Hand-over note after a visit to a maker of low-voltage distribution boards

They feed one three-phase load from either of two supplies, mains or generator, and want a hand-worked three-pole changeover switch-disconnector with a lever: supply one, off, supply two. The two supplies must never be joined, even for a moment, and the lever must not come to rest with the contacts half made.

**Volume and price.** 50,000 a year. They expect to pay about €70, so factory cost has to stay under €30.

**Electrical.** 690 V AC, 50 Hz, 100 A in open air and 80 A in the closed cabinet, 8 kV impulse, 5 kA for one second, to IEC 60947-3. All three poles together may lose 9 W at 100 A. Life is 25,000 operations.

**Cabinet.** These sizes exist already:
- Back plate: four M6 bolts, 145.5 mm apart across and 50 mm up and down.
- Side wall: outer face 92 mm from the centre of that pattern, give or take 2. It has a 42 mm cut-out, centred 71.5 mm in front of the back plate and level with the middle of the pattern, with three M4 holes on a 49 mm circle.
- Cables end in M8 lugs: load from above, both supplies from below. The earth lug is M6.

Inside the cabinet there is 145 mm of height between the cable ducts and 145 mm of depth in front of the back plate. One fitter holds the switch up while bolting it, so it may weigh 1.8 kg at most.

**Operation.** The lever sits outside the side wall. Switching may take 120 N at the grip. A knock of 40 N on the lever must not move it out of off. The lever must pull off without tools, to discourage casual switching, and when put back it must still show the true position. With the lever on, a 2.5 mm wire must not get in at the wall. The switch body itself needs no sealing.

The designer's answer:

**Two supplies, one moving part**

Two things shape this switch: the supplies must never meet, and everything has to fit between feet 145.5 mm apart. Two ordinary three-pole switches with an interlock would be the familiar answer. Side by side at a 40.5 mm pitch they need 6 × 40.5 = 243 mm along the shaft. One above the other, two 71 mm housings fill 142 of the 145 mm of height before any terminal is added. Both lose.

So I use one rotor with blades that cross its axis. In each pole a common contact sits above, with a horn to the front and one to the rear, and two lower contacts sit below, in rows 42 mm apart. Turned 45 degrees one way, the blades join the front horn to the rear lower contact. Turned the other way, they join the rear horn to the front one. At off they lie front to rear, between all four. The same copper makes either connection, so it cannot make both.

Each pole also opens at two places in series, with no braid and no live pivot. For 8 kV I want 8 mm of air at each gap. The blade is 10 mm wide, so its edge lies 5 mm from the centre line. The nearest rounded corner of the common contact is 14.5 mm from that line, which leaves 9.5 mm.

The pitch follows from the lugs. The terminals are flat across the shaft, so their bolts point at the next pole. An M8 × 25 bolt is about 30 mm long with its head. At 40.5 mm pitch that leaves 10 mm between neighbours.

**Squeezing the contacts**

A single blade sprung against one face of the fixed contact would push rotor and housing apart at every contact. I use a pair of blades that grips the fixed strip from both sides. A leaf spring lies behind each blade and bears on the end of the same rotor window, so the force closes inside the rotor.

The leaf is 0.61 mm stainless strip, 10 mm wide. With its 16.5 mm arms and the 15 mm middle that bows between them, it gives about 10 N/mm. Pressed back 2 mm, each tip gives 20 N, so a fixed contact feels 40 N over its two faces.

The blades are 2.28 mm copper. Two of them give 2 × 10 × 2.28 = 45.6 mm², and 34.7 mm² at the notches that locate them in the rotor: 2.9 A/mm² at 100 A. At 5 kA for one second the notched part heats by about 1.9e-5 × (5000/34.7)² / 0.00345 = 114 K, over only 3 mm of length. The fixed contacts are 3.04 mm copper, tinned, 20 mm wide at the terminals and 13 mm at the neck of the lower ones.

The blade tips flare by 20 degrees, and the slanted edge of each horn runs in between them. The horn also takes the arc, away from the closed contact area. In front of and behind each pole sits a chute with ten steel plates, five for each break, which split and cool the arc. The chutes reach 56 mm from the shaft, so they end 127.5 mm from the back plate.

**Holding off, and not stopping halfway**

A snap mechanism that stores the stroke in a spring and releases it would make switching speed independent of the hand. It adds a second moving carrier, heavy springs and latches, and I doubt that €30 covers them. I use a star cam on the drive hub with two opposed sprung rollers.

The crests lie 15 degrees from off, while the blades first touch at about 26 degrees. Before a crest, the springs return the blades to off; past it, they drive them home. The price is that the hand still sets the opening speed. A slow hand could keep an arc burning, so before release breaking must be tested at the slowest throw too; if the arc stands, the snap mechanism has to come in, and if that breaks the €30, the question goes to the buyer and stays open until they answer.

Each roller rides on a rocker that swings round a tie stud. Its coil spring, 1.5 mm wire with 25 coils, has a rate of 79,000 × 1.5⁴ / (8 × 6.1³ × 25) = 8.8 N/mm. It pushes with about 66 N in the closed notch and 140 N at a crest. I estimate 5.5 Nm to leave off and up to 6.5 Nm for a greased throw.

The rotor's far end carries a tongue that meets two lugs in the housing at each end of the throw, so an overpull stays out of the contacts.

**Through the side wall**

A steel sleeve is screwed down in a socket of the hub and reaches out through the cut-out. The lever plugs into it. At 120 N and 110 mm reach the torque is 13.2 Nm. A flat tang 18.2 × 4.76 mm sees about 114 MPa in torsion, too much for a plastic one, so the polyamide lever is moulded round an S355 core whose tang drives two lobes of the sleeve.

A springy catch holds the lever on. Hub, sleeve and lever each fit one way only: by an off-centre cross, an off-centre screw and a key. The lever therefore shows where the blades are.

A dished flange covers the cut-out. Its 27 mm bore passes both the 25.4 mm sleeve and the lever's hub, so the wall can stand 2 mm either way.

**Making 50,000 a year**

The housing has four sections in three shapes, split at the middle of each pole. They are compression-moulded in glass-filled polyester (BMC), which stands arcs and heat better than a cheap thermoplastic. Every window runs out to a seam, so the tools need no side slides. The pockets are 0.1 mm shallower than the contact strip, so two M5 studs clamp the contacts as they clamp the stack. Spigots carry the insulation round the studs across each seam. The rotor is one BMC moulding for all three poles.

Contacts, blades, leaf springs, arc plates, lever core and the 2.28 mm S235 brackets are stamped. Sleeve and flange are drawn from soft steel. Hub, rockers and rollers are sintered and hardened, because their shapes run along one axis. The chute cheeks and walls are 1 mm GPO-3 laminate, routed, so their slots have round ends. At 600,000 cheeks a year punching would be quicker, and it is the first saving I would look for. Studs, screws, nuts and washers are bought.

Assembly starts with the drive section lying down and the rotor standing in it. For each pole the springs, blades and three fixed contacts go in, then the next section closes it. Studs and the far bracket follow. The stack is turned over for the hub, rockers, rollers, springs and drive bracket, then the nuts are tightened. The chutes snap in, the sleeve is screwed down, and flange and lever go on last.

**Against the brief**

- Supplies never joined: met for the copper, by the single set of blades; that the arc is out before a fast throw reaches the other supply is to be tested.
- No rest half made: to be tested. The crests are placed for it, with grease in the contacts. Dry, the blades could stick: friction takes 11 - 6.5 = 4.5 Nm more, while the springs average (140² - 66²) / 8.8 / 0.524 = 3,300 Nmm on the way home. Before release the grease must be shown to last 25,000 operations; otherwise softer leaf springs are needed, which cost heat.
- 690 V, 50 Hz and 8 kV, to IEC 60947-3: the open gaps are 9.5 mm or more; to be tested.
- 100 A, 80 A enclosed, and 9 W: I estimate 1.4 W a pole, 4.2 W in all; to be tested.
- 5 kA for one second, and 25,000 operations: to be tested.
- Bolt pattern, cut-out and wall position: met. The feet have 7 mm open slots on 145.5 × 50, and the shaft is 71.5 mm from the back plate.
- Lugs: met, with 8.4 mm holes for M8 and an M6 earth screw in each bracket.
- Height 145 mm: met, 128 over the terminals. Depth 145 mm: met, 127.5 over the chutes.
- Mass 1.8 kg: met, 1.6 kg.
- 120 N at the grip: to be tested. Greased, 6.5 Nm at the middle of the grip, 87 mm out, is 75 N. Run dry, I estimate 11 Nm, or 126 N there, which misses. The grease is part of the design.
- 40 N knock at off: 5.5 Nm is 50 N at the very tip; to be tested.
- Lever off without tools, true position on return: met in layout; the pull, about 30 N, is to be tested.
- 2.5 mm wire: met with the lever on. The gap round the sleeve is 1.6 mm at most, 2.1 mm over the key. With the lever off, the open keyway lets a wire through.
- €30: not costed. Parts, labour and tooling at 50,000 a year have to be added up before release, with and without a snap mechanism. The cam in place of a snap mechanism, the repeated sections, contacts and blades, and the slide-free housing tools serve the €30.

One more weakness: the chutes come out only when the stack is opened, so worn arc plates mean a new switch. The model below still has the open keyway and the shut-in chutes, and it has neither the snap mechanism nor the softer leaf springs that the tests may call for.

design.py (build123d, millimetres) builds the pieces and their assembly, and ends with product, the parts list, where each made piece names the folder of its shop programs. Its other words: bodies: what moves as one, the first standing still; joins: how the copies of a body hold; joints: a tree, each at 0 in the pose drawn; holds_by: the pair that keeps a setting, or hand, or load; stops: copies that meet at the end of a range; followers: pushed along until they touch; springs: their two ends; order: each copy with the way it comes from, and how far; show: about six seconds of the product at work; stands: false if it is held, hung or bolted down; mounted: what a wall, door or bench holds; yearly: how many are made in a year; spec: the ratings, loads, sizes and flows of such a product; tools: tool points with their payload. Part 1 of 2:

FILE: design.py
"""Three-pole changeover switch-disconnector, 100 A, 690 V, with an offset side lever."""
from functools import partial
from math import acos, asin, atan, cos, degrees, radians, sin, sqrt, tan

from build123d import *


# The stack. Its pieces are drawn with Z along the shaft, X toward the mounting plane and Y up. Strip thicknesses are stock gauges.
PITCH = 40.5
POLES = (-PITCH, 0, PITCH)
AXIS_Z = 64  # from the shaft to the tip of each terminal
THROW = 45  # from 0 to either closed position
DRAFT = 0.6
TAPER = tan(radians(DRAFT))
FIT, SEAT, RUN = 0.1, 0.15, 0.3  # play of a close fit, of a seat in a moulding, and of what moves or is cut from sheet
PAST = 4  # by which a cut runs out beyond the piece

# Housing sections
DEPTH, HEIGHT, FRONT_R, REAR_R = 72, 71, 4, 8
END, LIP, LIP_WALL, LIP_TO = 63.1, 3.2, 2.7, 28
ROOM_W, ROOM_H, CORE_W, WEB = 64, 59, 59, 4
WINDOW_W, WINDOW_H, REBATE_W = 25.2, 42.8, 32.4
END_POCKET, DETENT_H = 6.2, 8  # depths of the hollows under the far and the drive bracket
END_PARTING = END - END_POCKET - FIT
STUD_D, STUD_AT, STUD_L = 5, 26, 147
STUD_BORE, BOSS_D, SPIGOT_D, SPIGOT_L = 5.3, 14, 9.6, 11.5  # insulating tubes round the studs
BEARING_D, ROOM_R = 36, 2
FLOOR, TROUGH = 22.6, ((13.5, 29.5), (19.5, 24.5), 28.5)  # the raised floor seats the lower contacts; the blades swing in its troughs

# Fixed contacts; the terminals take cable lugs M8
CONTACT_T, TERMINAL_W, LUG_HOLE, LUG_EDGE, ROW = 3.04, 20, 8.4, 10, 21
SEAM = CONTACT_T / 2
PINCH = 0.1  # the pockets are so much shallower than the strip, so the studs clamp the contacts between the sections
FLARE_FROM, FLARE_W = 41.5, 40
NECK_W, NECK = 13, (27.5, 32.5)  # ribs of the floor lie in both notches and take the lug's torque
ARCH, ARCH_W, ARCH_SPAN = 16.4, 14, 20  # clears the rotor
# The horn's slanted edge runs in between the flared tips and spreads the blades, from 26 to 31 degrees off 0. It also takes the arc.
HORN_LOW, HORN_TOP, HORN_ROOT = 14.2, 28.5, (23, 19.5)

# Rotor and moving contacts, drawn with the blades along Y. The contact faces are greased.
DRUM_D, WAIST_D, SLOT_FLOOR, CORE_L = 30, 29.6, 7, 11  # the waists lie in the chambers, the journals between them
END_PLAY = 0.3  # the rotor floats so far each way: toward the hub and its bracket, and toward the far section's lugs
RIB_L, RIB_H, RIB_GAP = 3, 1.2, (2.7, 6.3)  # blades and leaves go in through the gap, and their notches drop over the ribs
BLADE_T, BLADE_W, BLADE_R, TIP_AT, TIP_ANGLE = 2.28, 10, 35, 30, 20
PEG_D, PEG_H, PEG_AT = 3, 1.3, 10  # keep an open pair of blades apart
LEAF_T, LEAF_L, LEAF_KNEE, LEAF_BEND_R = 0.61, 48, 7.5, 3
LEAF_RISE = SLOT_FLOOR - SEAM - BLADE_T - LEAF_T
LEAF_ANGLE = degrees(asin(LEAF_RISE / (LEAF_L / 2 - LEAF_KNEE)))
LEAF_PRESET = 7  # degrees by which a free arm is steeper than LEAF_ANGLE: fitted, each tip is pressed back 2 and gives 20 N
DOG_L, DOG_W, DOG_H, DOG_SHIFT = 23, 7, 4.2, 1.5  # the hub's cross goes into the rotor one way only
STOP_W, STOP_PLAY = 10, 0.04  # the rotor's tongue meets two lugs of the far section at each end of the throw

# Detent, greased. Two opposed rollers ride a pointed star, whose crests lie where the contacts are still open:
# past a crest the springs drive the blades home with 2.5 to 4.5 Nm, and before it they return them to 0.
ON_R, OFF_R, CREST_R, CREST_ANGLE, FLANK_R = 18.5, 21, 24.6, 15, 18  # the path of a roller's centre round the cam
CAM_T, CREST_TIP, CAM_ROOM, BACK_D = 5.2, 1, 20, 27.6
CAM_FACE, HUB_BACK = SEAT - END, DETENT_H - SEAT - END
ROLLER_D, ROLLER_L, AXLE_D = 9, 5.1, 4
ROCKER_ARM, ROCKER_SWING, PIVOT_D, EYE_D, PAD_AT, PAD_R = 16.5, 18.4, 8.4, 12.4, (26, 1), 3  # it swings on a boss round the tie stud
SPRING_D, SPRING_WIRE, SPRING_COILS, SPRING_FREE, SPRING_SEAT = 7.6, 1.5, 25, 63.5, -32
SPRING_L = STUD_AT + PAD_AT[1] - PAD_R - SPRING_SEAT

# Arc chutes, drawn with X outward from the shaft; the three at the rear repeat those in front
CHUTE_W, CHUTE_H, CHUTE_D, CHUTE_OUT, LAMINATE = 24, 57, 45, 56, 1
CHUTE_IN = CHUTE_W / 2 - LAMINATE
ROUTED_R = 0.6
WALL_AT, WALL_TAB, WALL_TABS = 54.3, 3.5, (-24, 0, 24)
FINGER_W, FINGER_ROOT, SLIT, BARB, BARB_L = 1.8, 16, 1.3, 0.6, 5
RELIEF_R, RELIEF_W, RELIEF_SPAN = 16.5, 12, 24  # clears the rotor
SPLITTER_T, SPLITTER_FROM, SPLITTER_TO = 0.91, 31, 48
FAN_FROM, FAN_STEP, FAN_PLATES = 10.5, 4.6, 5  # one fan of plates at each break
SPLITTER_ANGLES = [side * (FAN_FROM + FAN_STEP * k) for side in (1, -1) for k in range(FAN_PLATES)]
THROAT_W, THROAT_TO, THROAT_END, THROAT_TIP = 15, 36.5, 42, 3
TAB_W, TAB_AT, HEAD_W, HEAD_H = 1.6, (33, 45), 3, 0.45

# Brackets; the feet take four M6 bolts on 145.5 x 50
BRACKET_T, BRACKET_W, BRACKET_BEND_R, MOUNT_H, OVER_FEET = 2.28, 65, 1.9, 71.5, 157.5
MOUNT_L, MOUNT_W, MOUNT_SLOT = 145.5, 50, 7
SHAFT_HOLE, STUD_SLOT, STUD_SLOT_L = 24.8, 5.5, 3.7
EARTH_AT, EARTH_SINK, EARTH_HOLE = (19, 51), 12, 8.6  # the sunk screw M6 takes an earth lug under its nut

# Drive sleeve and wall flange
SLEEVE_T, SLEEVE_D, LOBE_D, LOBE_R, FLUTE_R = 1.52, 25.4, 24.2, 4.6, 5
FLUTE_END, ROUND_FROM, MOUTH = 77, 88, 99  # from the middle pole
RUN_OUT = 4  # degrees to each side of its middle at which a flute ends
SOCKET_H, FOOT_BEVEL = 6, 1.4  # the sleeve's closed foot is screwed down on the floor of the hub's socket
SLEEVE_FOOT = -CAM_FACE - SOCKET_H
SCREW_D, SCREW_L, SCREW_HOLE, SCREW_AT = 4, 8, 4.3, (0, 1.5)  # off centre, so that the sleeve fits one way only
KEY_W, KEY_L, KEY_TOP, KEYWAY_W = 3.6, 16.5, 12.2, 5  # turned any other way, the lever stops before its tang reaches the flutes
SLOT_W, SLOT_L = 8, 4.5
FLANGE_T, FLANGE_D, CONE_D, CROWN_D, CONE_H, CONE_R = 1.21, 58, 41, 30, 5.2, 1.5
FLANGE_HOLE, FLANGE_CIRCLE, FLANGE_TURN = 4.5, 49, 50  # three M4 screws in the cabinet wall
FLANGE_BORE = 27  # passes both the sleeve and the lever's hub, so the wall may stand 8 nearer or 2 further
SHOULDER = MOUTH + 2 * FIT

# Lever, drawn along Y from the shoulder of its hub
LEAN, LEVER_MID, LEVER_L, LEVER_DRAFT, HUB_D, FLARE_ANGLE = 11.8, 5.6, 112, 1, 26.6, 22
SHANK_W, SHANK_T, SHANK_FROM, COLLAR_AT, GRIP_W, GRIP_T, GRIP_TO = 15, 8.6, 20, 66, 20, 11.8, 107
COLLAR_H, COLLAR_L, BEAD, EDGE_R, TIP_R, BLEND_R = 1.2, 2, 0.5, 0.8, 3, 60
RIM, POCKET_R, RIB, GRIP_WEB = 2.1, 4, 2, 2.5
PIN_D, PIN_AT = 4, (36, 80)  # the pins hold the core in the mould
STEEL_T, STEEL_BEND_R, TANG_W, TANG_L, ARM_W, ARM_L = 4.76, 7, 18.2, 32, 10.5, 88  # each edge of the tang has 0.2 of play in its lobe
TANG_TIP, TANG_NOSE, ARM_FROM = 15, 3, (2, 13)
POCKETS = [(SHANK_FROM, COLLAR_AT - 2 * COLLAR_L, STEEL_T + RIM), (COLLAR_AT + 2 * COLLAR_L, ARM_L - RIB / 2, STEEL_T + RIM),
           (ARM_L + RIB / 2, GRIP_TO + RIB / 2, GRIP_WEB)]  # from, to, web
SPIGOT_H, SKIN = 6, 1.6
CATCH_W, CATCH_T, CATCH_BACK, CATCH_ROOT, CATCH_AT = 6, 1.8, 9, 5, 7
CATCH_TOP, CATCH_RAMP, CATCH_NOSE = 12, 1.7, 5.5


def polar(r, angle):
    return Vector(r, 0).rotate(Axis.Z, angle)


def both_sides(half):
    """The corners (x, y, radius) of an outline, from those of its +X half."""
    return half + [(-x, y, r) for x, y, r in reversed(half)]


def both_ends(half):
    return [(x, -y, r) for x, y, r in reversed(half)] + half


def outline(corners):
    with BuildSketch() as sketch:
        with BuildLine():
            FilletPolyline([c[:2] for c in corners], radius=[c[2] for c in corners], close=True)
        make_face()
    return sketch.sketch


def disc(d):
    with BuildSketch() as sketch:
        Circle(d / 2)
    return sketch.sketch


def ring(outside, bore, height):
    with BuildPart() as part:
        with BuildSketch():
            Circle(outside / 2)
            Circle(bore / 2, mode=Mode.SUBTRACT)
        extrude(amount=height)
    return part.part


def drafted(sketch, z0, z1, draft=DRAFT):
    """The sketch extruded from z0 to z1, narrowing by the draft."""
    neutral = Plane((0, 0, z0), z_dir=(0, 0, z1 - z0))
    prisms = [Solid.extrude(Pos(0, 0, z0) * face, (0, 0, z1 - z0)) for face in sketch.faces()]
    return [p.draft(p.faces().filter_by(Plane.XY, reverse=True), neutral, draft) for p in prisms]


def k_factor(radius, t):
    return 0.38 if radius <= t else 0.43 if radius <= 3 * t else 0.5


def allowance(angle, radius, t):
    return radians(angle) * (radius + k_factor(radius, t) * t)


def folded(flat, y, angle, radius, t):
    """The flat piece with all beyond the bend line at y folded up."""
    half = allowance(angle, radius, t) / 2
    base = flat.split(Plane((0, y - half, 0), z_dir=(0, -1, 0)))
    flange = flat.split(Plane((0, y + half, 0), z_dir=(0, 1, 0)))
    hinge = Axis((0, y - half, t + radius), (1, 0, 0))
    knee = Solid.revolve(base.faces().sort_by(Axis.Y)[-1], angle, hinge)
    return base + knee + (Pos(0, -2 * half) * flange).rotate(hinge, angle)


def folded_twice(flat, *bend):
    return folded(folded(flat, *bend).rotate(Axis.Z, 180), *bend)


# Fixed contacts
STUDS = [(0, STUD_AT), (0, -STUD_AT)]
TIP = (TERMINAL_W / 2, AXIS_Z, 1.5)
HORN = [(*HORN_ROOT, 2), (ROW + TERMINAL_W / 2, HORN_LOW, 1.5)]
COMMON_CORNERS = both_sides([(ARCH_W / 2, ARCH, 2), (ARCH_SPAN / 2, HORN_LOW, 2), *HORN, (ROW + TERMINAL_W / 2, HORN_TOP, 3),
                             (FLARE_W / 2, HORN_TOP, 2), (TERMINAL_W / 2, FLARE_FROM, 2), TIP])
COMMON_HOLES = [(LUG_HOLE, 0, AXIS_Z - LUG_EDGE), (SPIGOT_D + 2 * SEAT, 0, STUD_AT)]
LOWER_CORNERS = [(-TERMINAL_W / 2, HORN_LOW, 2), *((x - ROW, y, r) for x, y, r in HORN),
                 *both_sides([(TERMINAL_W / 2, NECK[0], 0.5), (NECK_W / 2, NECK[0], 0.6), (NECK_W / 2, NECK[1], 0.6), (TERMINAL_W / 2, NECK[1], 0.5), TIP])]
LOWER_HOLES = COMMON_HOLES[:1]
LOWER_PLACES = [Rot(Y=turn) * Pos(ROW, 0) * Rot(X=180) for turn in (180, 0)]


def fixed_contact(corners, holes):
    with BuildPart() as contact:
        with BuildSketch():
            add(outline(corners))
            for d, x, y in holes:
                with Locations((x, y)):
                    Circle(d / 2, mode=Mode.SUBTRACT)
        extrude(amount=SEAM, both=True)
    return contact.part


def make_common_contact():
    return fixed_contact(COMMON_CORNERS, COMMON_HOLES)


def make_lower_contact():
    return fixed_contact(LOWER_CORNERS, LOWER_HOLES)


# Housing
def room():
    (mouth_in, mouth_out), (bottom_in, bottom_out), bottom = TROUGH
    return outline(both_sides([(mouth_in, -FLOOR, ROOM_R), (bottom_in, -bottom, ROOM_R), (bottom_out, -bottom, ROOM_R), (mouth_out, -FLOOR, ROOM_R),
                               (ROOM_W / 2, -FLOOR, 0.5), (ROOM_W / 2, ROOM_H / 2, ROOM_R)]))


def coring():
    """The hollows beside a web, on both sides of the bearing and the stud tubes."""
    with BuildSketch() as sketch:
        offset(room(), -RUN)
        Rectangle(CORE_W, HEIGHT, mode=Mode.INTERSECT)
        Rectangle(BOSS_D + 2 * RUN, HEIGHT, mode=Mode.SUBTRACT)
        Circle(BEARING_D / 2, mode=Mode.SUBTRACT)
    return sketch.sketch


def half_chamber(pole, way, cored):
    """What a section gives to the pole beside it: half the chamber, its two windows and their rebates."""
    with BuildSketch() as chamber:
        add(room())
        Rectangle(DEPTH + PAST, WINDOW_H)
        with Locations(*STUDS):
            Circle(BOSS_D / 2, mode=Mode.SUBTRACT)
    with BuildSketch() as rebates:
        with GridLocations(DEPTH, 0, 2, 1):
            Rectangle(DEPTH - ROOM_W, WINDOW_H - 2 * RUN)
    cheek = pole + way * WINDOW_W / 2
    cuts = drafted(chamber.sketch, pole + SEAM, cheek) + drafted(rebates.sketch, cheek, pole + way * REBATE_W / 2)
    return cuts + (drafted(coring(), cheek, pole + way * (PITCH - WEB) / 2) if cored else [])


def contact_seats(pole):
    """Pockets for the three fixed contacts, and sockets for the spigots of the next section."""
    with BuildSketch() as pockets:
        add([outline(COMMON_CORNERS)] + [place * outline(LOWER_CORNERS) for place in LOWER_PLACES])
        offset(amount=SEAT)
    with BuildSketch() as sockets:
        with Locations(*STUDS):
            Circle(SPIGOT_D / 2 + SEAT)
    return drafted(pockets.sketch, pole + SEAM, pole - SEAM) + drafted(sockets.sketch, pole + SEAM, pole + SEAM - SPIGOT_L - RUN)


def spigots():
    with BuildSketch() as sketch:
        with Locations(*STUDS):
            Circle(SPIGOT_D / 2)
    return drafted(sketch.sketch, SEAM, SEAM - SPIGOT_L)


def section_block(z0, parting, z1, bearing=True):
    """A section before its chambers are cut, and its bores; both are drafted from the parting."""
    side = [(-DEPTH / 2, HEIGHT / 2, FRONT_R), (DEPTH / 2, HEIGHT / 2, REAR_R)]
    shell = outline(both_ends(side))
    holes = []
    for end in (z0 - SPIGOT_L, z1):
        for d, x, y in [(STUD_BORE, *stud) for stud in STUDS] + [(DRUM_D + 2 * FIT, 0, 0)] * bearing:
            holes.append(Solid.make_cone(d / 2, d / 2 + abs(end - parting) * TAPER, abs(end - parting), Plane((x, y, parting), z_dir=(0, 0, end - parting))))
    return drafted(shell, parting, z0) + drafted(shell, parting, z1), holes


def bracket_seat(face, way):
    """What is cut from the end of the stack to leave a lip on three sides of the bracket."""
    with BuildSketch() as seat:
        with Locations((LIP_WALL, 0)):
            RectangleRounded(DEPTH, HEIGHT - 2 * LIP_WALL, FRONT_R - LIP_WALL)
        with Locations((LIP_TO, 0)):
            Rectangle(DEPTH / 2, HEIGHT + PAST, align=(Align.MIN, Align.CENTER))
    return drafted(seat.sketch, face + way * LIP, face)


def detent_pocket():
    """Room for the cam, and twice for a rocker and its spring; the rocker's boss carries the stud's clamping load."""
    wall, top = PAD_AT[0] - SPRING_D / 2 - SEAT, STUD_AT + PAD_AT[1] + PAD_R + 2 * RUN
    seat = SPRING_SEAT - TAPER * DETENT_H / 2
    corners = [(-CAM_ROOM + RUN, 0, 0), (wall, STUD_AT / 2, 1), (wall, seat, 0.5), (wall + SPRING_D + 2 * SEAT, seat, 0.5), (wall + SPRING_D + 2 * SEAT, top, 3),
               (-CAM_ROOM - RUN, top, 8), (-CAM_ROOM - RUN, STUD_AT / 2, 4)]
    with BuildSketch() as pocket:
        Circle(CAM_ROOM)
        with PolarLocations(0, 2):
            add(outline(corners))
        with Locations(*STUDS):
            Circle(EYE_D / 2 + RUN + FIT)
            Circle(PIVOT_D / 2, mode=Mode.SUBTRACT)
    return drafted(pocket.sketch, PITCH - END, PITCH - END + DETENT_H)


def stop_hole():
    """The far bearing, and behind it the hole between the two lugs."""
    with BuildSketch() as hole:
        Circle(DRUM_D / 2 + FIT)
        with PolarLocations(STOP_W / 2 / cos(radians(THROW)), 2):
            Rectangle(DRUM_D, DRUM_D, rotation=-THROW, align=Align.MIN, mode=Mode.SUBTRACT)
    return drafted(disc(DRUM_D + RUN), WINDOW_W / 2, END_PARTING - PITCH) + drafted(hole.sketch, END_PARTING - PITCH, END - PITCH)


def make_drive_section():
    face = PITCH - END
    block, bores = section_block(face - LIP, PITCH - END_PARTING, SEAM - PINCH)
    with BuildPart() as section:
        add(block)
        add(half_chamber(0, -1, False) + contact_seats(0) + bracket_seat(face, -1), mode=Mode.SUBTRACT)
        add(detent_pocket() + bores, mode=Mode.SUBTRACT)
    return section.part


def make_middle_section():
    block, bores = section_block(SEAM, PITCH / 2, PITCH + SEAM - PINCH)
    with BuildPart() as section:
        add(block)
        add(half_chamber(0, 1, True) + half_chamber(PITCH, -1, True) + contact_seats(PITCH), mode=Mode.SUBTRACT)
        add(spigots())
        add(bores, mode=Mode.SUBTRACT)
    return section.part


def make_far_section():
    face = END - PITCH
    block, bores = section_block(SEAM, END_PARTING - PITCH, face + LIP, bearing=False)
    with BuildPart() as section:
        add(block)
        add(half_chamber(0, 1, False) + bracket_seat(face, 1) + stop_hole(), mode=Mode.SUBTRACT)
        add(drafted(coring(), face, face - END_POCKET), mode=Mode.SUBTRACT)
        add(spigots())
        add(bores, mode=Mode.SUBTRACT)
    return section.part


# Rotor
ROTOR_FROM, ROTOR_TO = HUB_BACK + END_PLAY - SEAT, END_PARTING - END_PLAY


def dog(play):
    with BuildSketch() as sketch:
        Rectangle(DOG_L + 2 * play, DOG_W + 2 * play)
        with Locations((DOG_SHIFT, 0)):
            Rectangle(DOG_W + 2 * play, DOG_L - DOG_SHIFT + 2 * play)
        fillet(sketch.vertices(), 1)
    return sketch.sketch


def dog_socket():
    return drafted(dog(FIT), ROTOR_FROM, ROTOR_FROM + DOG_H + RUN)


def across(length, middle):
    """A hole across the rotor, cored from both sides down to the middle sketch."""
    with BuildSketch() as sketch:
        Rectangle(BLADE_W + 2 * FIT, length)
    with BuildPart() as hole:
        for way in (1, -1):
            add(drafted(sketch.sketch, way * RIB_L / 2, way * (DRUM_D / 2 + 1), -DRAFT))
        if middle:
            extrude(middle, RIB_L / 2, both=True)
    return hole.part.rotate(Axis.X, 90)


def make_rotor():
    """One moulding for all poles. Both leaves of a pole bear on the ends of one window, so they put no thrust on the housing."""
    with BuildSketch() as between_ribs:
        Rectangle(BLADE_W + 2 * FIT - 2 * RIB_H, 2 * SLOT_FLOOR)
        with Locations((0, sum(RIB_GAP) / 2)):
            Rectangle(BLADE_W + 2 * FIT, RIB_GAP[1] - RIB_GAP[0])
    with BuildSketch() as tongue:
        Circle(DRUM_D / 2 - FIT)
        Rectangle(DRUM_D, STOP_W - STOP_PLAY, mode=Mode.INTERSECT)
    window, coring = across(2 * SLOT_FLOOR, between_ribs.sketch), across(CORE_L, None)
    with BuildPart() as rotor:
        extrude(Pos(0, 0, ROTOR_FROM) * disc(DRUM_D), ROTOR_TO - ROTOR_FROM)
        add(drafted(tongue.sketch, ROTOR_TO, END - END_PLAY - SEAT))
        add([Pos(0, 0, z - WINDOW_W / 2) * ring(DRUM_D + PAST, WAIST_D, WINDOW_W) for z in POLES], mode=Mode.SUBTRACT)
        add([Pos(0, 0, z) * window for z in POLES] + [Pos(0, 0, z + PITCH / 2) * coring for z in POLES[:-1]], mode=Mode.SUBTRACT)
        add(dog_socket(), mode=Mode.SUBTRACT)
    return rotor.part


def notched(length, tip_r):
    neck, edge = BLADE_W / 2 - RIB_H, RIB_L / 2 + SEAT
    return both_ends([(neck, edge, 0.3), (BLADE_W / 2, edge, 0.3), (BLADE_W / 2, length / 2, tip_r)])


BLADE_HALF, BLADE_BEND = notched(2 * BLADE_R, 4.5), (TIP_AT, TIP_ANGLE, BLADE_T, BLADE_T)
LEAF_HALF, LEAF_BEND = notched(LEAF_L, 1.5), (LEAF_KNEE, LEAF_ANGLE, LEAF_BEND_R, LEAF_T)


def make_blade():
    with BuildPart() as flat:
        extrude(outline(both_sides(BLADE_HALF)), BLADE_T)
        with Locations((0, PEG_AT), (0, -PEG_AT)):
            Cylinder(PEG_D / 2, 2 * PEG_H)
            with Locations((0, 0, BLADE_T)):
                Cylinder(PEG_D / 2, 2 * PEG_H, mode=Mode.SUBTRACT)
    return folded_twice(flat.part, *BLADE_BEND)


def make_contact_spring():
    with BuildPart() as flat:
        extrude(outline(both_sides(LEAF_HALF)), LEAF_T)
    return folded_twice(flat.part, *LEAF_BEND)


# Drive
def four_lobes(crown, flank, bottom):
    """A face of eight arcs, from the crown of a lobe, the point where it turns into a flute."""
    points = [p.rotate(Axis.Z, 90 * k) for k in range(4) for p in (crown, flank, bottom, Vector(flank.Y, flank.X))]
    return Face(Wire([Edge.make_three_point_arc(*(points[(k + n) % 16] for n in range(3))) for k in range(1, 16, 2)]))


def clover(inset):
    """The fluted section of the sleeve, inset from its outside. The edges of the tang slide in two of its lobes."""
    lobe = polar(LOBE_D / 2 - LOBE_R, 0)
    flute = polar(lobe.X / sqrt(2) + sqrt((LOBE_R + FLUTE_R)**2 - lobe.X**2 / 2), 45)
    flank = lobe + (flute - lobe).normalized() * (LOBE_R - inset)
    return four_lobes(polar(LOBE_D / 2 - inset, 0), flank, polar(flute.length - FLUTE_R - inset, 45))


def sleeve_form(inset, mouth=MOUTH):
    """The solid within the outside of the sleeve (inset 0) or within its inside; the flutes run out to points."""
    tube = four_lobes(*(polar(SLEEVE_D / 2 - inset, angle) for angle in (0, 45 - RUN_OUT, 45)))
    foot, bevel = SLEEVE_FOOT + inset, FOOT_BEVEL - (2 - sqrt(2)) * inset
    sections = [(foot, clover(inset + bevel)), (foot + bevel, clover(inset)), (FLUTE_END + inset / 4, clover(inset)), (ROUND_FROM + inset / 4, tube), (mouth, tube)]
    with BuildPart() as form:
        loft([Pos(0, 0, -z) * section for z, section in sections], ruled=True)
    return form.part


CATCH_SLOT = both_ends([(CATCH_AT + SLOT_L - SHOULDER, SLOT_W / 2, 1), (CATCH_AT - SHOULDER, SLOT_W / 2, 1)])
KEYWAY = both_sides([(KEYWAY_W / 2, -MOUTH - PAST, 1), (KEYWAY_W / 2, KEY_L + 1.2 - SHOULDER, 2.4)])


def make_drive_sleeve():
    """A cup, drawn on a fluted punch that sizes its inside. The window for the catch and the keyway face the rear."""
    with BuildPart() as sleeve:
        add(sleeve_form(0))
        add(sleeve_form(SLEEVE_T), mode=Mode.SUBTRACT)
        for corners, plane, way in ((CATCH_SLOT, Plane.ZX, -1), (KEYWAY, Plane.YZ, 1)):
            with BuildSketch(plane):
                add(outline(corners))
            extrude(amount=way * SLEEVE_D, mode=Mode.SUBTRACT)
        with Locations((*SCREW_AT, -SLEEVE_FOOT)):
            Cylinder(SCREW_HOLE / 2, 2 * PAST, mode=Mode.SUBTRACT)
    return sleeve.part


# Detent
def roller_at(r, turn=0):
    """Where the upper rocker holds its roller at r from the shaft, as seen from a cam that is turned back by turn."""
    return polar(r, 90 + turn + degrees(acos((STUD_AT**2 + r**2 - ROCKER_ARM**2) / (2 * STUD_AT * r))))


def star():
    """A roller's radius inside the path of its centre: notches for 0 and for the closed positions, with a crest between each two."""
    stations = ((OFF_R, 0), (CREST_R, CREST_ANGLE), (ON_R, THROW), (CREST_R, 2 * THROW - CREST_ANGLE))
    points = [roller_at(r, turn + quarter) for quarter in range(0, 360, 2 * THROW) for r, turn in stations]
    with BuildSketch() as sketch:
        with BuildLine():
            for a, b in zip(points, points[1:] + points[:1]):
                RadiusArc(a, b, -FLANK_R)
        make_face()
        offset(amount=-ROLLER_D / 2)
        fillet(sketch.vertices().sort_by(SortBy.DISTANCE)[-8:], CREST_TIP)
    return sketch.sketch


def make_drive_hub(tapped=True):
    with BuildPart() as hub:
        extrude(Pos(0, 0, CAM_FACE) * star(), CAM_T, dir=(0, 0, 1))
        extrude(Pos(0, 0, CAM_FACE) * disc(BACK_D), HUB_BACK - CAM_FACE)
        extrude(Pos(0, 0, HUB_BACK) * dog(0), DOG_H)
        extrude(Pos(0, 0, CAM_FACE) * clover(-FIT), SOCKET_H, dir=(0, 0, 1), mode=Mode.SUBTRACT)
        if tapped:
            extrude(Pos(*SCREW_AT, CAM_FACE) * disc(SCREW_D), END, mode=Mode.SUBTRACT)
    return hub.part


AXLE_AT = roller_at(ON_R) - Vector(0, STUD_AT)
ROCKER_H = HUB_BACK - CAM_FACE
ROCKER_CORNERS = [(0, -4, 0), (PAD_AT[0], -1.2, 0), (PAD_AT[0], 3.2, 0), (0, 3.8, 0), (-15, -1.8, 6), (-15, -14.2, 2.5), (-9.4, -14.2, 2.5), (-7.6, -5, 3)]


def make_detent_rocker():
    """The roller runs on a pin that stands in a recess of the short arm; the spring bears on the round end of the long arm."""
    with BuildPart() as rocker:
        with BuildSketch():
            add(outline(ROCKER_CORNERS))
            Circle(EYE_D / 2)
            with Locations(PAD_AT):
                Circle(PAD_R)
            Circle(PIVOT_D / 2 + SEAT, mode=Mode.SUBTRACT)
        extrude(amount=ROCKER_H)
        with Locations(AXLE_AT):
            Cylinder(ROLLER_D / 2 + RUN, 2 * (CAM_T + FIT), mode=Mode.SUBTRACT)
            Cylinder(AXLE_D / 2 - FIT / 2, CAM_T + FIT, align=(Align.CENTER, Align.CENTER, Align.MIN))
    return rocker.part


def make_detent_roller():
    return ring(ROLLER_D, AXLE_D, ROLLER_L)


def make_detent_spring():
    with BuildPart() as spring:
        with BuildSketch():
            Circle(SPRING_D / 2)
            Circle(SPRING_D / 2 - SPRING_WIRE, mode=Mode.SUBTRACT)
        extrude(amount=SPRING_L)
    return spring.part


def flange_dish(rim=FLANGE_D / 2):
    slant = tan(atan(2 * CONE_H / (CONE_D - CROWN_D)) / 2)
    faces = [[(0, t), (CROWN_D / 2 - t * slant, t), (CONE_D / 2 - t * slant, CONE_H + t), (rim, CONE_H + t)] for t in (0, FLANGE_T)]
    radii = [0, CONE_R + FLANGE_T, CONE_R, 0, 0, CONE_R + FLANGE_T, CONE_R, 0]
    with BuildPart() as dish:
        with BuildSketch(Plane.XZ):
            add(outline([(*point, r) for point, r in zip(faces[0] + faces[1][::-1], radii)]))
        revolve(axis=Axis.Z)
    return dish.part


FLANGE_HOLES = [(FLANGE_BORE, 0, 0), *((FLANGE_HOLE, *tuple(polar(FLANGE_CIRCLE / 2, 120 * k))[:2]) for k in range(3))]


def make_wall_flange():
    with BuildPart() as flange:
        add(flange_dish())
        for d, x, y in FLANGE_HOLES:
            with Locations((x, y)):
                Cylinder(d / 2, 4 * CONE_H, mode=Mode.SUBTRACT)
    return flange.part


# Lever
STEEL_BEND = (0, 90 - LEAN, STEEL_BEND_R, STEEL_T)
STEEL_KNEE = allowance(*STEEL_BEND[1:]) / 2
STEEL_SETBACK = (STEEL_BEND_R + STEEL_T / 2) * tan(radians(90 - LEAN) / 2)
STEEL_HALF = [(TANG_TIP / 2, -STEEL_KNEE - TANG_L, 2.5), (TANG_W / 2, TANG_NOSE - STEEL_KNEE - TANG_L, 5), (TANG_W / 2, STEEL_KNEE + ARM_FROM[0], 3),
              (ARM_W / 2, STEEL_KNEE + ARM_FROM[1], 8), (ARM_W / 2, STEEL_KNEE + ARM_L - STEEL_SETBACK, 2.5)]
STEEL_IN_LEVER = Pos(0, -STEEL_T / 2, STEEL_SETBACK - LEVER_MID - STEEL_KNEE) * Rot(-90, 0, 0)
LEVER_PLANE = Plane((0, 0, -LEVER_MID), x_dir=(1, 0, 0), z_dir=(0, sin(radians(LEAN)), cos(radians(LEAN))))


def make_lever_core():
    with BuildPart() as flat:
        extrude(outline(both_sides(STEEL_HALF)), STEEL_T)
    return folded(flat.part, *STEEL_BEND)


def lever_plan(grow):
    """The lever's outline on its slanted middle plane; the hub is round as seen along the shaft."""
    hub_r, stretch = HUB_D / 2 + grow, 1 / cos(radians(LEAN))
    flare, corner = polar(hub_r, FLARE_ANGLE), Vector(GRIP_W / 2 + grow, GRIP_TO + grow / 2)
    with BuildSketch() as plan:
        with BuildLine():
            FilletPolyline((flare.X, flare.Y * stretch), (SHANK_W / 2 + grow, SHANK_FROM), (SHANK_W / 2 + grow, COLLAR_AT), corner, radius=BLEND_R / 2)
            mirror(about=Plane.YZ)
            ThreePointArc(corner, (0, LEVER_L + grow), (-corner.X, corner.Y))
            EllipticalCenterArc((0, 0), hub_r, hub_r * stretch, 180 - FLARE_ANGLE, arc_size=180 + 2 * FLARE_ANGLE)
        make_face()
        fillet(plan.vertices().group_by(Axis.Y)[-1], TIP_R + grow)
    return plan.sketch


def pocket_plan(y0, y1, grow):
    half = [(SHANK_W + (GRIP_W - SHANK_W) * max(y - COLLAR_AT, 0) / (GRIP_TO - COLLAR_AT)) / 2 - RIM + grow for y in (y0, y1)]
    return outline(both_sides([(half[0], y0 - grow, POCKET_R), (half[1], y1 + grow, POCKET_R)]))


def collar_plan(grow):
    return outline(both_sides([(SHANK_W / 2 + COLLAR_H + grow, COLLAR_AT + way * (COLLAR_L / 2 + grow), COLLAR_H / 2) for way in (-1, 1)]))


def pin_plan(y, grow):
    return Pos(0, y) * disc(PIN_D + 2 * grow)


def slanted(plan, z0, z1, way):
    """A plan parallel to the lever's middle plane, lofted along the shaft; it narrows (way -1) or widens by the draft."""
    plans = ((plan(0), z0), (plan(way * abs(z1 - z0) * tan(radians(LEVER_DRAFT))), z1))
    return Solid.make_loft([(Pos(0, 0, z) * LEVER_PLANE.location * p.face()).outer_wire() for p, z in plans], ruled=True)


def catch_plan(beside, beyond):
    """The catch as seen along the shaft, with room round it; its barb follows the tube."""
    with BuildSketch() as sketch:
        Circle(CATCH_TOP + beyond)
        Rectangle(CATCH_W + 2 * beside, HUB_D, mode=Mode.INTERSECT)
    return sketch.sketch


def lever_hollow():
    """The hub is cored from the sleeve's side, below the steel core and round the catch."""
    with BuildSketch() as sketch:
        Circle(TANG_W / 2)
        add(catch_plan(SKIN, RUN))
        split(bisect_by=Plane.XZ.offset(STEEL_T / 2 + SKIN))
    return drafted(sketch.sketch, 0, -CATCH_ROOT)


def lever_window():
    """The steel that forms the back of the catch comes through the face of the hub."""
    with BuildSketch() as sketch:
        add(catch_plan(RUN + FIT, RUN - FIT))
        split(bisect_by=Plane.XZ.offset(CATCH_BACK))
    return drafted(sketch.sketch, -2 * LEVER_MID, CATCH_AT + CATCH_RAMP)


def lever_catch():
    """A springy finger; its barb slopes both ways, so that the lever pulls off with about 30 N."""
    back, bore, tip = CATCH_BACK + FIT, SLEEVE_D / 2 - SLEEVE_T, CATCH_AT + CATCH_NOSE
    side = [(back - CATCH_T, -CATCH_ROOT), (back, -CATCH_ROOT), (back + FIT, CATCH_AT), (bore - 2 * RUN, CATCH_AT), (CATCH_TOP, CATCH_AT + CATCH_RAMP),
            (CATCH_TOP, CATCH_AT + CATCH_RAMP + RUN), (back + RUN, tip), (back - CATCH_T + RUN, tip)]
    with BuildPart() as catch:
        with BuildSketch(Plane.YZ):
            Polygon(*[(-r, z) for r, z in side], align=None)
        extrude(amount=CATCH_W, both=True)
        add(drafted(catch_plan(0, 0), -CATCH_ROOT, tip + PAST), mode=Mode.INTERSECT)
    return catch.part


def lever_spigot():
    """It centres the hub in the sleeve; the key lies along one edge of the tang."""
    with BuildSketch() as spigot:
        Circle(SLEEVE_D / 2 - SLEEVE_T - SEAT)
        Circle(TANG_W / 2, mode=Mode.SUBTRACT)
        Rectangle(HUB_D, STEEL_T + 2 * (SKIN + RUN), mode=Mode.SUBTRACT)
        Rectangle(CATCH_W + 2 * (SKIN + FIT), HUB_D, align=(Align.CENTER, Align.MAX), mode=Mode.SUBTRACT)
    with BuildSketch() as key:
        Rectangle(KEY_TOP, KEY_W, align=(Align.MIN, Align.CENTER))
        Rectangle(TANG_W - SKIN, HUB_D, mode=Mode.SUBTRACT)
    return drafted(spigot.sketch, 0, SPIGOT_H) + drafted(key.sketch, 0, KEY_L)


def make_lever():
    thickness = [(-HUB_D, SHANK_T / 2, 0), (COLLAR_AT, SHANK_T / 2, BLEND_R), (LEVER_L + TIP_R, GRIP_T / 2, 0)]
    with BuildPart() as lever:
        add([slanted(lever_plan, 0, way * GRIP_T, -1) for way in (1, -1)])
        with BuildSketch(LEVER_PLANE.location * Plane.YZ.location):
            add(outline(both_ends(thickness)))
        extrude(amount=HUB_D, both=True, mode=Mode.INTERSECT)
        faces = [face for face in lever.faces() if abs(face.normal_at().Z) > 0.9]
        fillet([edge for face in faces for edge in face.edges() if abs(edge.tangent_at().X) < 0.999 or edge.geom_type != GeomType.LINE], EDGE_R)
        add(drafted(disc(HUB_D - 2 * FIT), -2 * LEVER_MID, 0)[0].split(LEVER_PLANE))
        add(slanted(lambda grow: lever_plan(BEAD), -BEAD, BEAD, 0))
        add([slanted(collar_plan, 0, way * (SHANK_T / 2 + COLLAR_H), -1) for way in (1, -1)])
        split(bisect_by=Plane.XY, keep=Keep.BOTTOM)
        for way in (1, -1):
            add([slanted(partial(pocket_plan, y0, y1), way * web / 2, way * GRIP_T, 1) for y0, y1, web in POCKETS], mode=Mode.SUBTRACT)
            add([slanted(partial(pin_plan, y), 0, way * GRIP_T, 1) for y in PIN_AT], mode=Mode.SUBTRACT)
        add(slanted(partial(pin_plan, 0), 0, -GRIP_T, 1), mode=Mode.SUBTRACT)
        add(lever_spigot())
        add(lever_hollow() + lever_window() + [STEEL_IN_LEVER * make_lever_core()], mode=Mode.SUBTRACT)
        add(lever_catch())
    return lever.part


# Brackets, drawn flat with Y toward the mounting plane
BRACKET_FRONT = -DEPTH / 2 + LIP_WALL + RUN
BRACKET_KNEE = allowance(90, BRACKET_BEND_R, BRACKET_T)
BRACKET_BEND = (MOUNT_H - BRACKET_T - BRACKET_BEND_R + BRACKET_KNEE / 2, 90, BRACKET_BEND_R, BRACKET_T)
FOOT_END = BRACKET_BEND[0] + BRACKET_KNEE / 2 + OVER_FEET / 2 - END - BRACKET_T - BRACKET_BEND_R
BRACKET_HALF = [(BRACKET_W / 2, BRACKET_FRONT, 1.5), (BRACKET_W / 2, FOOT_END, 3)]
BRACKET_SLOTS = [(STUD_SLOT, (STUD_AT, 0), (BRACKET_W / 2, 0)), (STUD_SLOT, (-STUD_AT, 0), (STUD_SLOT_L - STUD_AT, 0)),
                 *((MOUNT_SLOT, (x, FOOT_END - (OVER_FEET - MOUNT_L) / 2), (x, FOOT_END)) for x in (MOUNT_W / 2, -MOUNT_W / 2))]


def make_bracket():
    with BuildPart() as flat:
        with BuildSketch():
            add(outline(both_sides(BRACKET_HALF)))
            Circle(SHAFT_HOLE / 2, mode=Mode.SUBTRACT)
            for w, a, b in BRACKET_SLOTS:
                SlotArc(Edge.make_line(a, b), w, mode=Mode.SUBTRACT)
        extrude(amount=BRACKET_T)
        with Locations((*EARTH_AT, BRACKET_T)):
            CounterSinkHole(EARTH_HOLE / 2, EARTH_SINK / 2, counter_sink_angle=90)
    return folded(flat.part, *BRACKET_BEND)


# Arc chutes
CHEEK_IN, CHEEK_TOP = CHUTE_OUT - CHUTE_D, WINDOW_H / 2 - RUN
FINGER_END, FINGER_LOW = ROOM_W / 2 - RUN, CHEEK_TOP - FINGER_W
CHEEK_CORNERS = both_ends([(CHUTE_OUT, CHUTE_H / 2, 0.5), (DEPTH / 2, CHUTE_H / 2, 0.5), (DEPTH / 2, CHEEK_TOP, ROUTED_R), (FINGER_END + SLIT, CHEEK_TOP, 0.3),
                           (FINGER_END + SLIT, FINGER_LOW - SLIT, ROUTED_R), (FINGER_ROOT, FINGER_LOW - SLIT, ROUTED_R), (FINGER_ROOT, FINGER_LOW, ROUTED_R),
                           (FINGER_END, FINGER_LOW, 0.3), (FINGER_END, CHEEK_TOP + RUN + BARB, 0.2), (FINGER_END - BARB_L, CHEEK_TOP, 2), (CHEEK_IN, CHEEK_TOP, 2),
                           (CHEEK_IN, RELIEF_SPAN / 2, 1), (RELIEF_R, RELIEF_W / 2, 8)])
TAB_SLOT, WALL_SLOT = TAB_W + 2 * RUN, WALL_TAB + 2 * (ROUTED_R + RUN)
WALL_CORNERS = both_sides([(CHUTE_IN, -CHUTE_H / 2, 0), *((x, y + way * WALL_TAB / 2, r) for y in WALL_TABS for x, way, r in (
    (CHUTE_IN, -1, ROUTED_R), (CHUTE_W / 2, -1, 0), (CHUTE_W / 2, 1, 0), (CHUTE_IN, 1, ROUTED_R))), (CHUTE_IN, CHUTE_H / 2, 0)])


def splitter_corners(staked):
    """The plate as staked, or as stamped, with the metal of each head still in a longer tab."""
    tab = [(CHUTE_IN, -TAB_W), (CHUTE_W / 2 + HEAD_H * HEAD_W / TAB_W, -TAB_W)]
    if staked:
        tab = [(CHUTE_IN, -TAB_W), (CHUTE_W / 2, -TAB_W), (CHUTE_W / 2, -HEAD_W), (CHUTE_W / 2 + HEAD_H, -HEAD_W)]
    tabs = [(x, r + y / 2, 0) for r in TAB_AT for x, y, _ in both_ends([(x, -w, 0) for x, w in reversed(tab)])]
    return both_sides([(THROAT_TIP / 2, THROAT_END, 1), (THROAT_W / 2, THROAT_TO, 2), (THROAT_W / 2, SPLITTER_FROM, 0.5), (CHUTE_IN, SPLITTER_FROM, 0.5), *tabs, (CHUTE_IN, SPLITTER_TO, 0.5)])


def make_chute_cheek():
    with BuildPart() as cheek:
        with BuildSketch():
            add(outline(CHEEK_CORNERS))
            with Locations(*[Rot(Z=angle) * Pos(r, 0) for angle in SPLITTER_ANGLES for r in TAB_AT]):
                SlotOverall(TAB_SLOT, 2 * ROUTED_R, mode=Mode.SUBTRACT)
            with Locations(*[(WALL_AT, y) for y in WALL_TABS]):
                SlotOverall(WALL_SLOT, 2 * ROUTED_R, rotation=90, mode=Mode.SUBTRACT)
        extrude(amount=LAMINATE / 2, both=True)
    return cheek.part


def make_chute_wall():
    with BuildPart() as wall:
        extrude(outline(WALL_CORNERS), LAMINATE / 2, both=True)
    return wall.part


def make_splitter_plate(staked=True):
    with BuildPart() as plate:
        extrude(outline(splitter_corners(staked)), SPLITTER_T / 2, both=True)
    return plate.part


# Bought parts
WASHER, WASHER_T, WAVE_T = (10, 5.3), 1, 0.5
NUT, EARTH_NUT = (STUD_D, 8, 4.7), (6, 10, 3)  # thread, across flats, height
SCREW_HEAD_D, SCREW_HEAD_H, LOCK_WASHER = 7, 4, (7.6, 4.1, 1.2)
EARTH_D, EARTH_L, EARTH_RIM, EARTH_HEAD_H, EARTH_WASHER = 6, 10, 0.2, 2, (12.2, 6.1, 1.2)
RECESS_W, RECESS_T, RECESS_H = 6, 1, 2.5


def make_nut(d, flats, height):
    with BuildPart() as nut:
        add(ring(1.15 * flats, d, height))
        chamfer(nut.edges().filter_by(GeomType.CIRCLE).sort_by(SortBy.RADIUS)[-2:], 0.5)
        with BuildSketch():
            RegularPolygon(flats / 2, 6, major_radius=False)
        extrude(amount=height, mode=Mode.INTERSECT)
    return nut.part


def make_tie_stud():
    with BuildPart() as stud:
        Cylinder(STUD_D / 2, STUD_L, align=(Align.CENTER, Align.CENTER, Align.MAX))
    return stud.part


def make_hub_screw():
    with BuildPart() as screw:
        Cylinder(SCREW_HEAD_D / 2, SCREW_HEAD_H, align=(Align.CENTER, Align.CENTER, Align.MIN))
        Cylinder(SCREW_D / 2, SCREW_L, align=(Align.CENTER, Align.CENTER, Align.MAX))
    return screw.part


def make_earth_screw():
    rim = EARTH_SINK / 2 - EARTH_RIM
    with BuildPart() as screw:
        with BuildSketch(Plane.XZ):
            Polygon((0, 0), (0, -EARTH_L), (EARTH_D / 2, -EARTH_L), (EARTH_D / 2, -EARTH_HEAD_H), (EARTH_SINK / 2 - EARTH_HEAD_H, -EARTH_HEAD_H),
                    (rim, -EARTH_RIM), (rim, 0), align=None)
        revolve(axis=Axis.Z)
        for plane in (Plane.XZ, Plane.YZ):
            with BuildSketch(plane):
                Trapezoid(RECESS_W, RECESS_H, 50, rotation=180, align=(Align.CENTER, Align.MIN))
            extrude(amount=RECESS_T / 2, both=True, mode=Mode.SUBTRACT)
    return screw.part

STACK = Pos(0, 0, AXIS_Z) * Plane.YZ.location
ROTOR = STACK * Rot(Z=90 - THROW)
PIVOTS = [STACK * Rot(Z=turn) * Pos(0, STUD_AT, CAM_FACE) for turn in (0, 180)]
SPRING_TOP = Pos(PAD_AT[0], PAD_AT[1] - PAD_R, ROCKER_H / 2) * Rot(X=90)

if __name__ == "__main__":
    poles = [STACK * Pos(0, 0, x) for x in POLES]
    pairs = [ROTOR * Pos(0, 0, x) * Rot(Y=turn) for x in POLES for turn in (0, 180)]
    chutes = [pole * Rot(Z=turn) for pole in poles for turn in (180, 0)]
    brackets = [STACK * Rot(X=turn) * Pos(0, 0, END) * Rot(Z=-90) for turn in (180, 0)]
    seats = [bracket * Pos(x, 0, BRACKET_T) for bracket in brackets for x in (-STUD_AT, STUD_AT)]
    earths = [bracket * Pos(*EARTH_AT) for bracket in brackets]
    lever = ROTOR * Pos(0, 0, -SHOULDER)
    foot = ROTOR * Pos(*SCREW_AT, -SLEEVE_FOOT - SLEEVE_T) * Rot(X=180)
    middle, common, lower, blade, leaf = make_middle_section(), make_common_contact(), make_lower_contact(), make_blade(), make_contact_spring()
    rocker, roller, spring = make_detent_rocker(), make_detent_roller(), make_detent_spring()
    cheek, wall, splitter = make_chute_cheek(), make_chute_wall(), make_splitter_plate()
    bracket, stud, nut = make_bracket(), make_tie_stud(), make_nut(*NUT)
    earth_nut, earth_washer, earth_screw = make_nut(*EARTH_NUT), ring(*EARTH_WASHER), make_earth_screw()
    washer, wave = ring(*WASHER, WASHER_T), ring(*WASHER, WAVE_T)
    assembly = Compound(children=[
        poles[0] * make_drive_section(),  # Drive section-1
        *[pole * middle for pole in poles[:2]],  # Middle section
        poles[2] * make_far_section(),  # Far section-1
        *[pole * common for pole in poles],  # Common contact
        *[pole * place * lower for pole in poles for place in LOWER_PLACES],  # Lower contact
        ROTOR * make_rotor(),  # Rotor-1
        *[pair * Pos(0, 0, SEAM) * blade for pair in pairs],  # Blade
        *[pair * Pos(0, 0, SLOT_FLOOR) * Rot(Y=180) * leaf for pair in pairs],  # Contact spring
        ROTOR * make_drive_hub(),  # Drive hub-1
        ROTOR * make_drive_sleeve(),  # Drive sleeve-1
        foot * ring(*LOCK_WASHER),  # Lock washer-1
        foot * Pos(0, 0, LOCK_WASHER[2]) * make_hub_screw(),  # Hub screw-1
        lever * make_lever(),  # Lever-1
        lever * STEEL_IN_LEVER * make_lever_core(),  # Lever core-1
        STACK * Pos(0, 0, -MOUTH) * Rot(Z=FLANGE_TURN) * make_wall_flange(),  # Wall flange-1
        *[pivot * rocker for pivot in PIVOTS],  # Detent rocker
        *[pivot * Pos(AXLE_AT) * roller for pivot in PIVOTS],  # Detent roller
        *[pivot * SPRING_TOP * spring for pivot in PIVOTS],  # Detent spring
        *[place * bracket for place in brackets],  # Bracket
        *[earth * Pos(0, 0, BRACKET_T) * earth_screw for earth in earths],  # Earth screw
        *[earth * Rot(X=180) * earth_washer for earth in earths],  # Earth washer
        *[earth * Rot(X=180) * Pos(0, 0, EARTH_WASHER[2]) * earth_nut for earth in earths],  # Earth nut
        *[STACK * Pos(x, y, STUD_L / 2) * stud for x, y in STUDS],  # Tie stud
        *[seat * washer for seat in seats],  # Washer
        *[seat * Pos(0, 0, WASHER_T) * wave for seat in seats],  # Spring washer
        *[seat * Pos(0, 0, WASHER_T + WAVE_T) * nut for seat in seats],  # Nut
        *[chute * Pos(0, 0, way * (CHUTE_W - LAMINATE) / 2) * cheek for chute in chutes for way in (-1, 1)],  # Chute cheek
        *[chute * Pos(WALL_AT, 0) * Rot(Y=90) * wall for chute in chutes],  # Chute wall
        *[chute * Rot(Z=angle - 90) * Rot(Y=90) * splitter for chute in chutes for angle in SPLITTER_ANGLES],  # Splitter plate
    ])


def made(name, material, finish, **more):
    return {name: {"folder": name.lower().replace(" ", "_"), "material": material, "finish": finish, **more}}


def copies(name, first, last):
    return [f"{name}-{n}" for n in range(first, last + 1)]


def cheeks(chute):
    return copies("Chute cheek", 2 * chute + 1, 2 * chute + 2)


def plates(chute):
    return copies("Splitter plate", 2 * FAN_PLATES * chute + 1, 2 * FAN_PLATES * (chute + 1))


def at(place):
    return list(place.position)


LEFT, RIGHT = [-1, 0, 0], [1, 0, 0]


def put(*names, way=LEFT, travel=60):
    return {"put": list(names), "from": way, "travel": travel}


def slide_in(name, *moves):
    """A blade or leaf goes into the rotor's window; moves, from its place outward, are (along the blades, along the shaft)."""
    return {"put": [name], "path": [list(ROTOR.y_axis.direction * y + ROTOR.z_axis.direction * z) for y, z in moves]}


def pole_steps(n):
    """One pole is built on the upright rotor: its fixed contacts go into the pockets of the section below, and the next section shuts it."""
    gap, out = RIB_GAP[0] + SEAT, (3 * BLADE_R, 0)
    return [slide_in(f"Contact spring-{2 * n}", (0, gap + SLOT_FLOOR), out),
            slide_in(f"Blade-{2 * n}", (0, gap + RUN + SEAM + BLADE_T), (TIP_AT - RIB_L, 0), (0, 0.8), out),
            put(f"Common contact-{n}", *copies("Lower contact", 2 * n - 1, 2 * n), way=RIGHT, travel=2 * END),
            slide_in(f"Blade-{2 * n - 1}", (0, gap - SEAM), out),
            slide_in(f"Contact spring-{2 * n - 1}", (0, RIB_GAP[1] - SEAT - SLOT_FLOOR), out),
            put(SECTIONS[n], way=RIGHT, travel=2 * END)]


def bracket_steps(n, way):
    inward = [-v for v in way]
    steps = [{"put": [f"Bracket-{n}"]}, put(f"Earth screw-{n}", way=way), put(f"Earth washer-{n}", way=inward), put(f"Earth nut-{n}", way=inward)]
    return [{"group": f"bracket {n}", "steps": steps}, put(f"@bracket {n}", way=way)]


def chute_steps(n):
    steps = [{"put": cheeks(n)[1:]}, put(*plates(n), f"Chute wall-{n + 1}"), put(cheeks(n)[0])]
    return [{"group": f"chute {n + 1}", "steps": steps}, put(f"@chute {n + 1}", way=[0, 1 if n % 2 else -1, 0])]


SECTIONS = ["Drive section-1", "Middle section-1", "Middle section-2", "Far section-1"]
CHUTES, DETENTS = range(6), list(zip((1, 2), ("upper", "lower"), PIVOTS))
BEIGE, YELLOW = "#f9d49c plastic", "#e0d050 plastic"
product = {
    "name": "Three-pole changeover switch-disconnector, 100 A",
    "yearly": 50000,
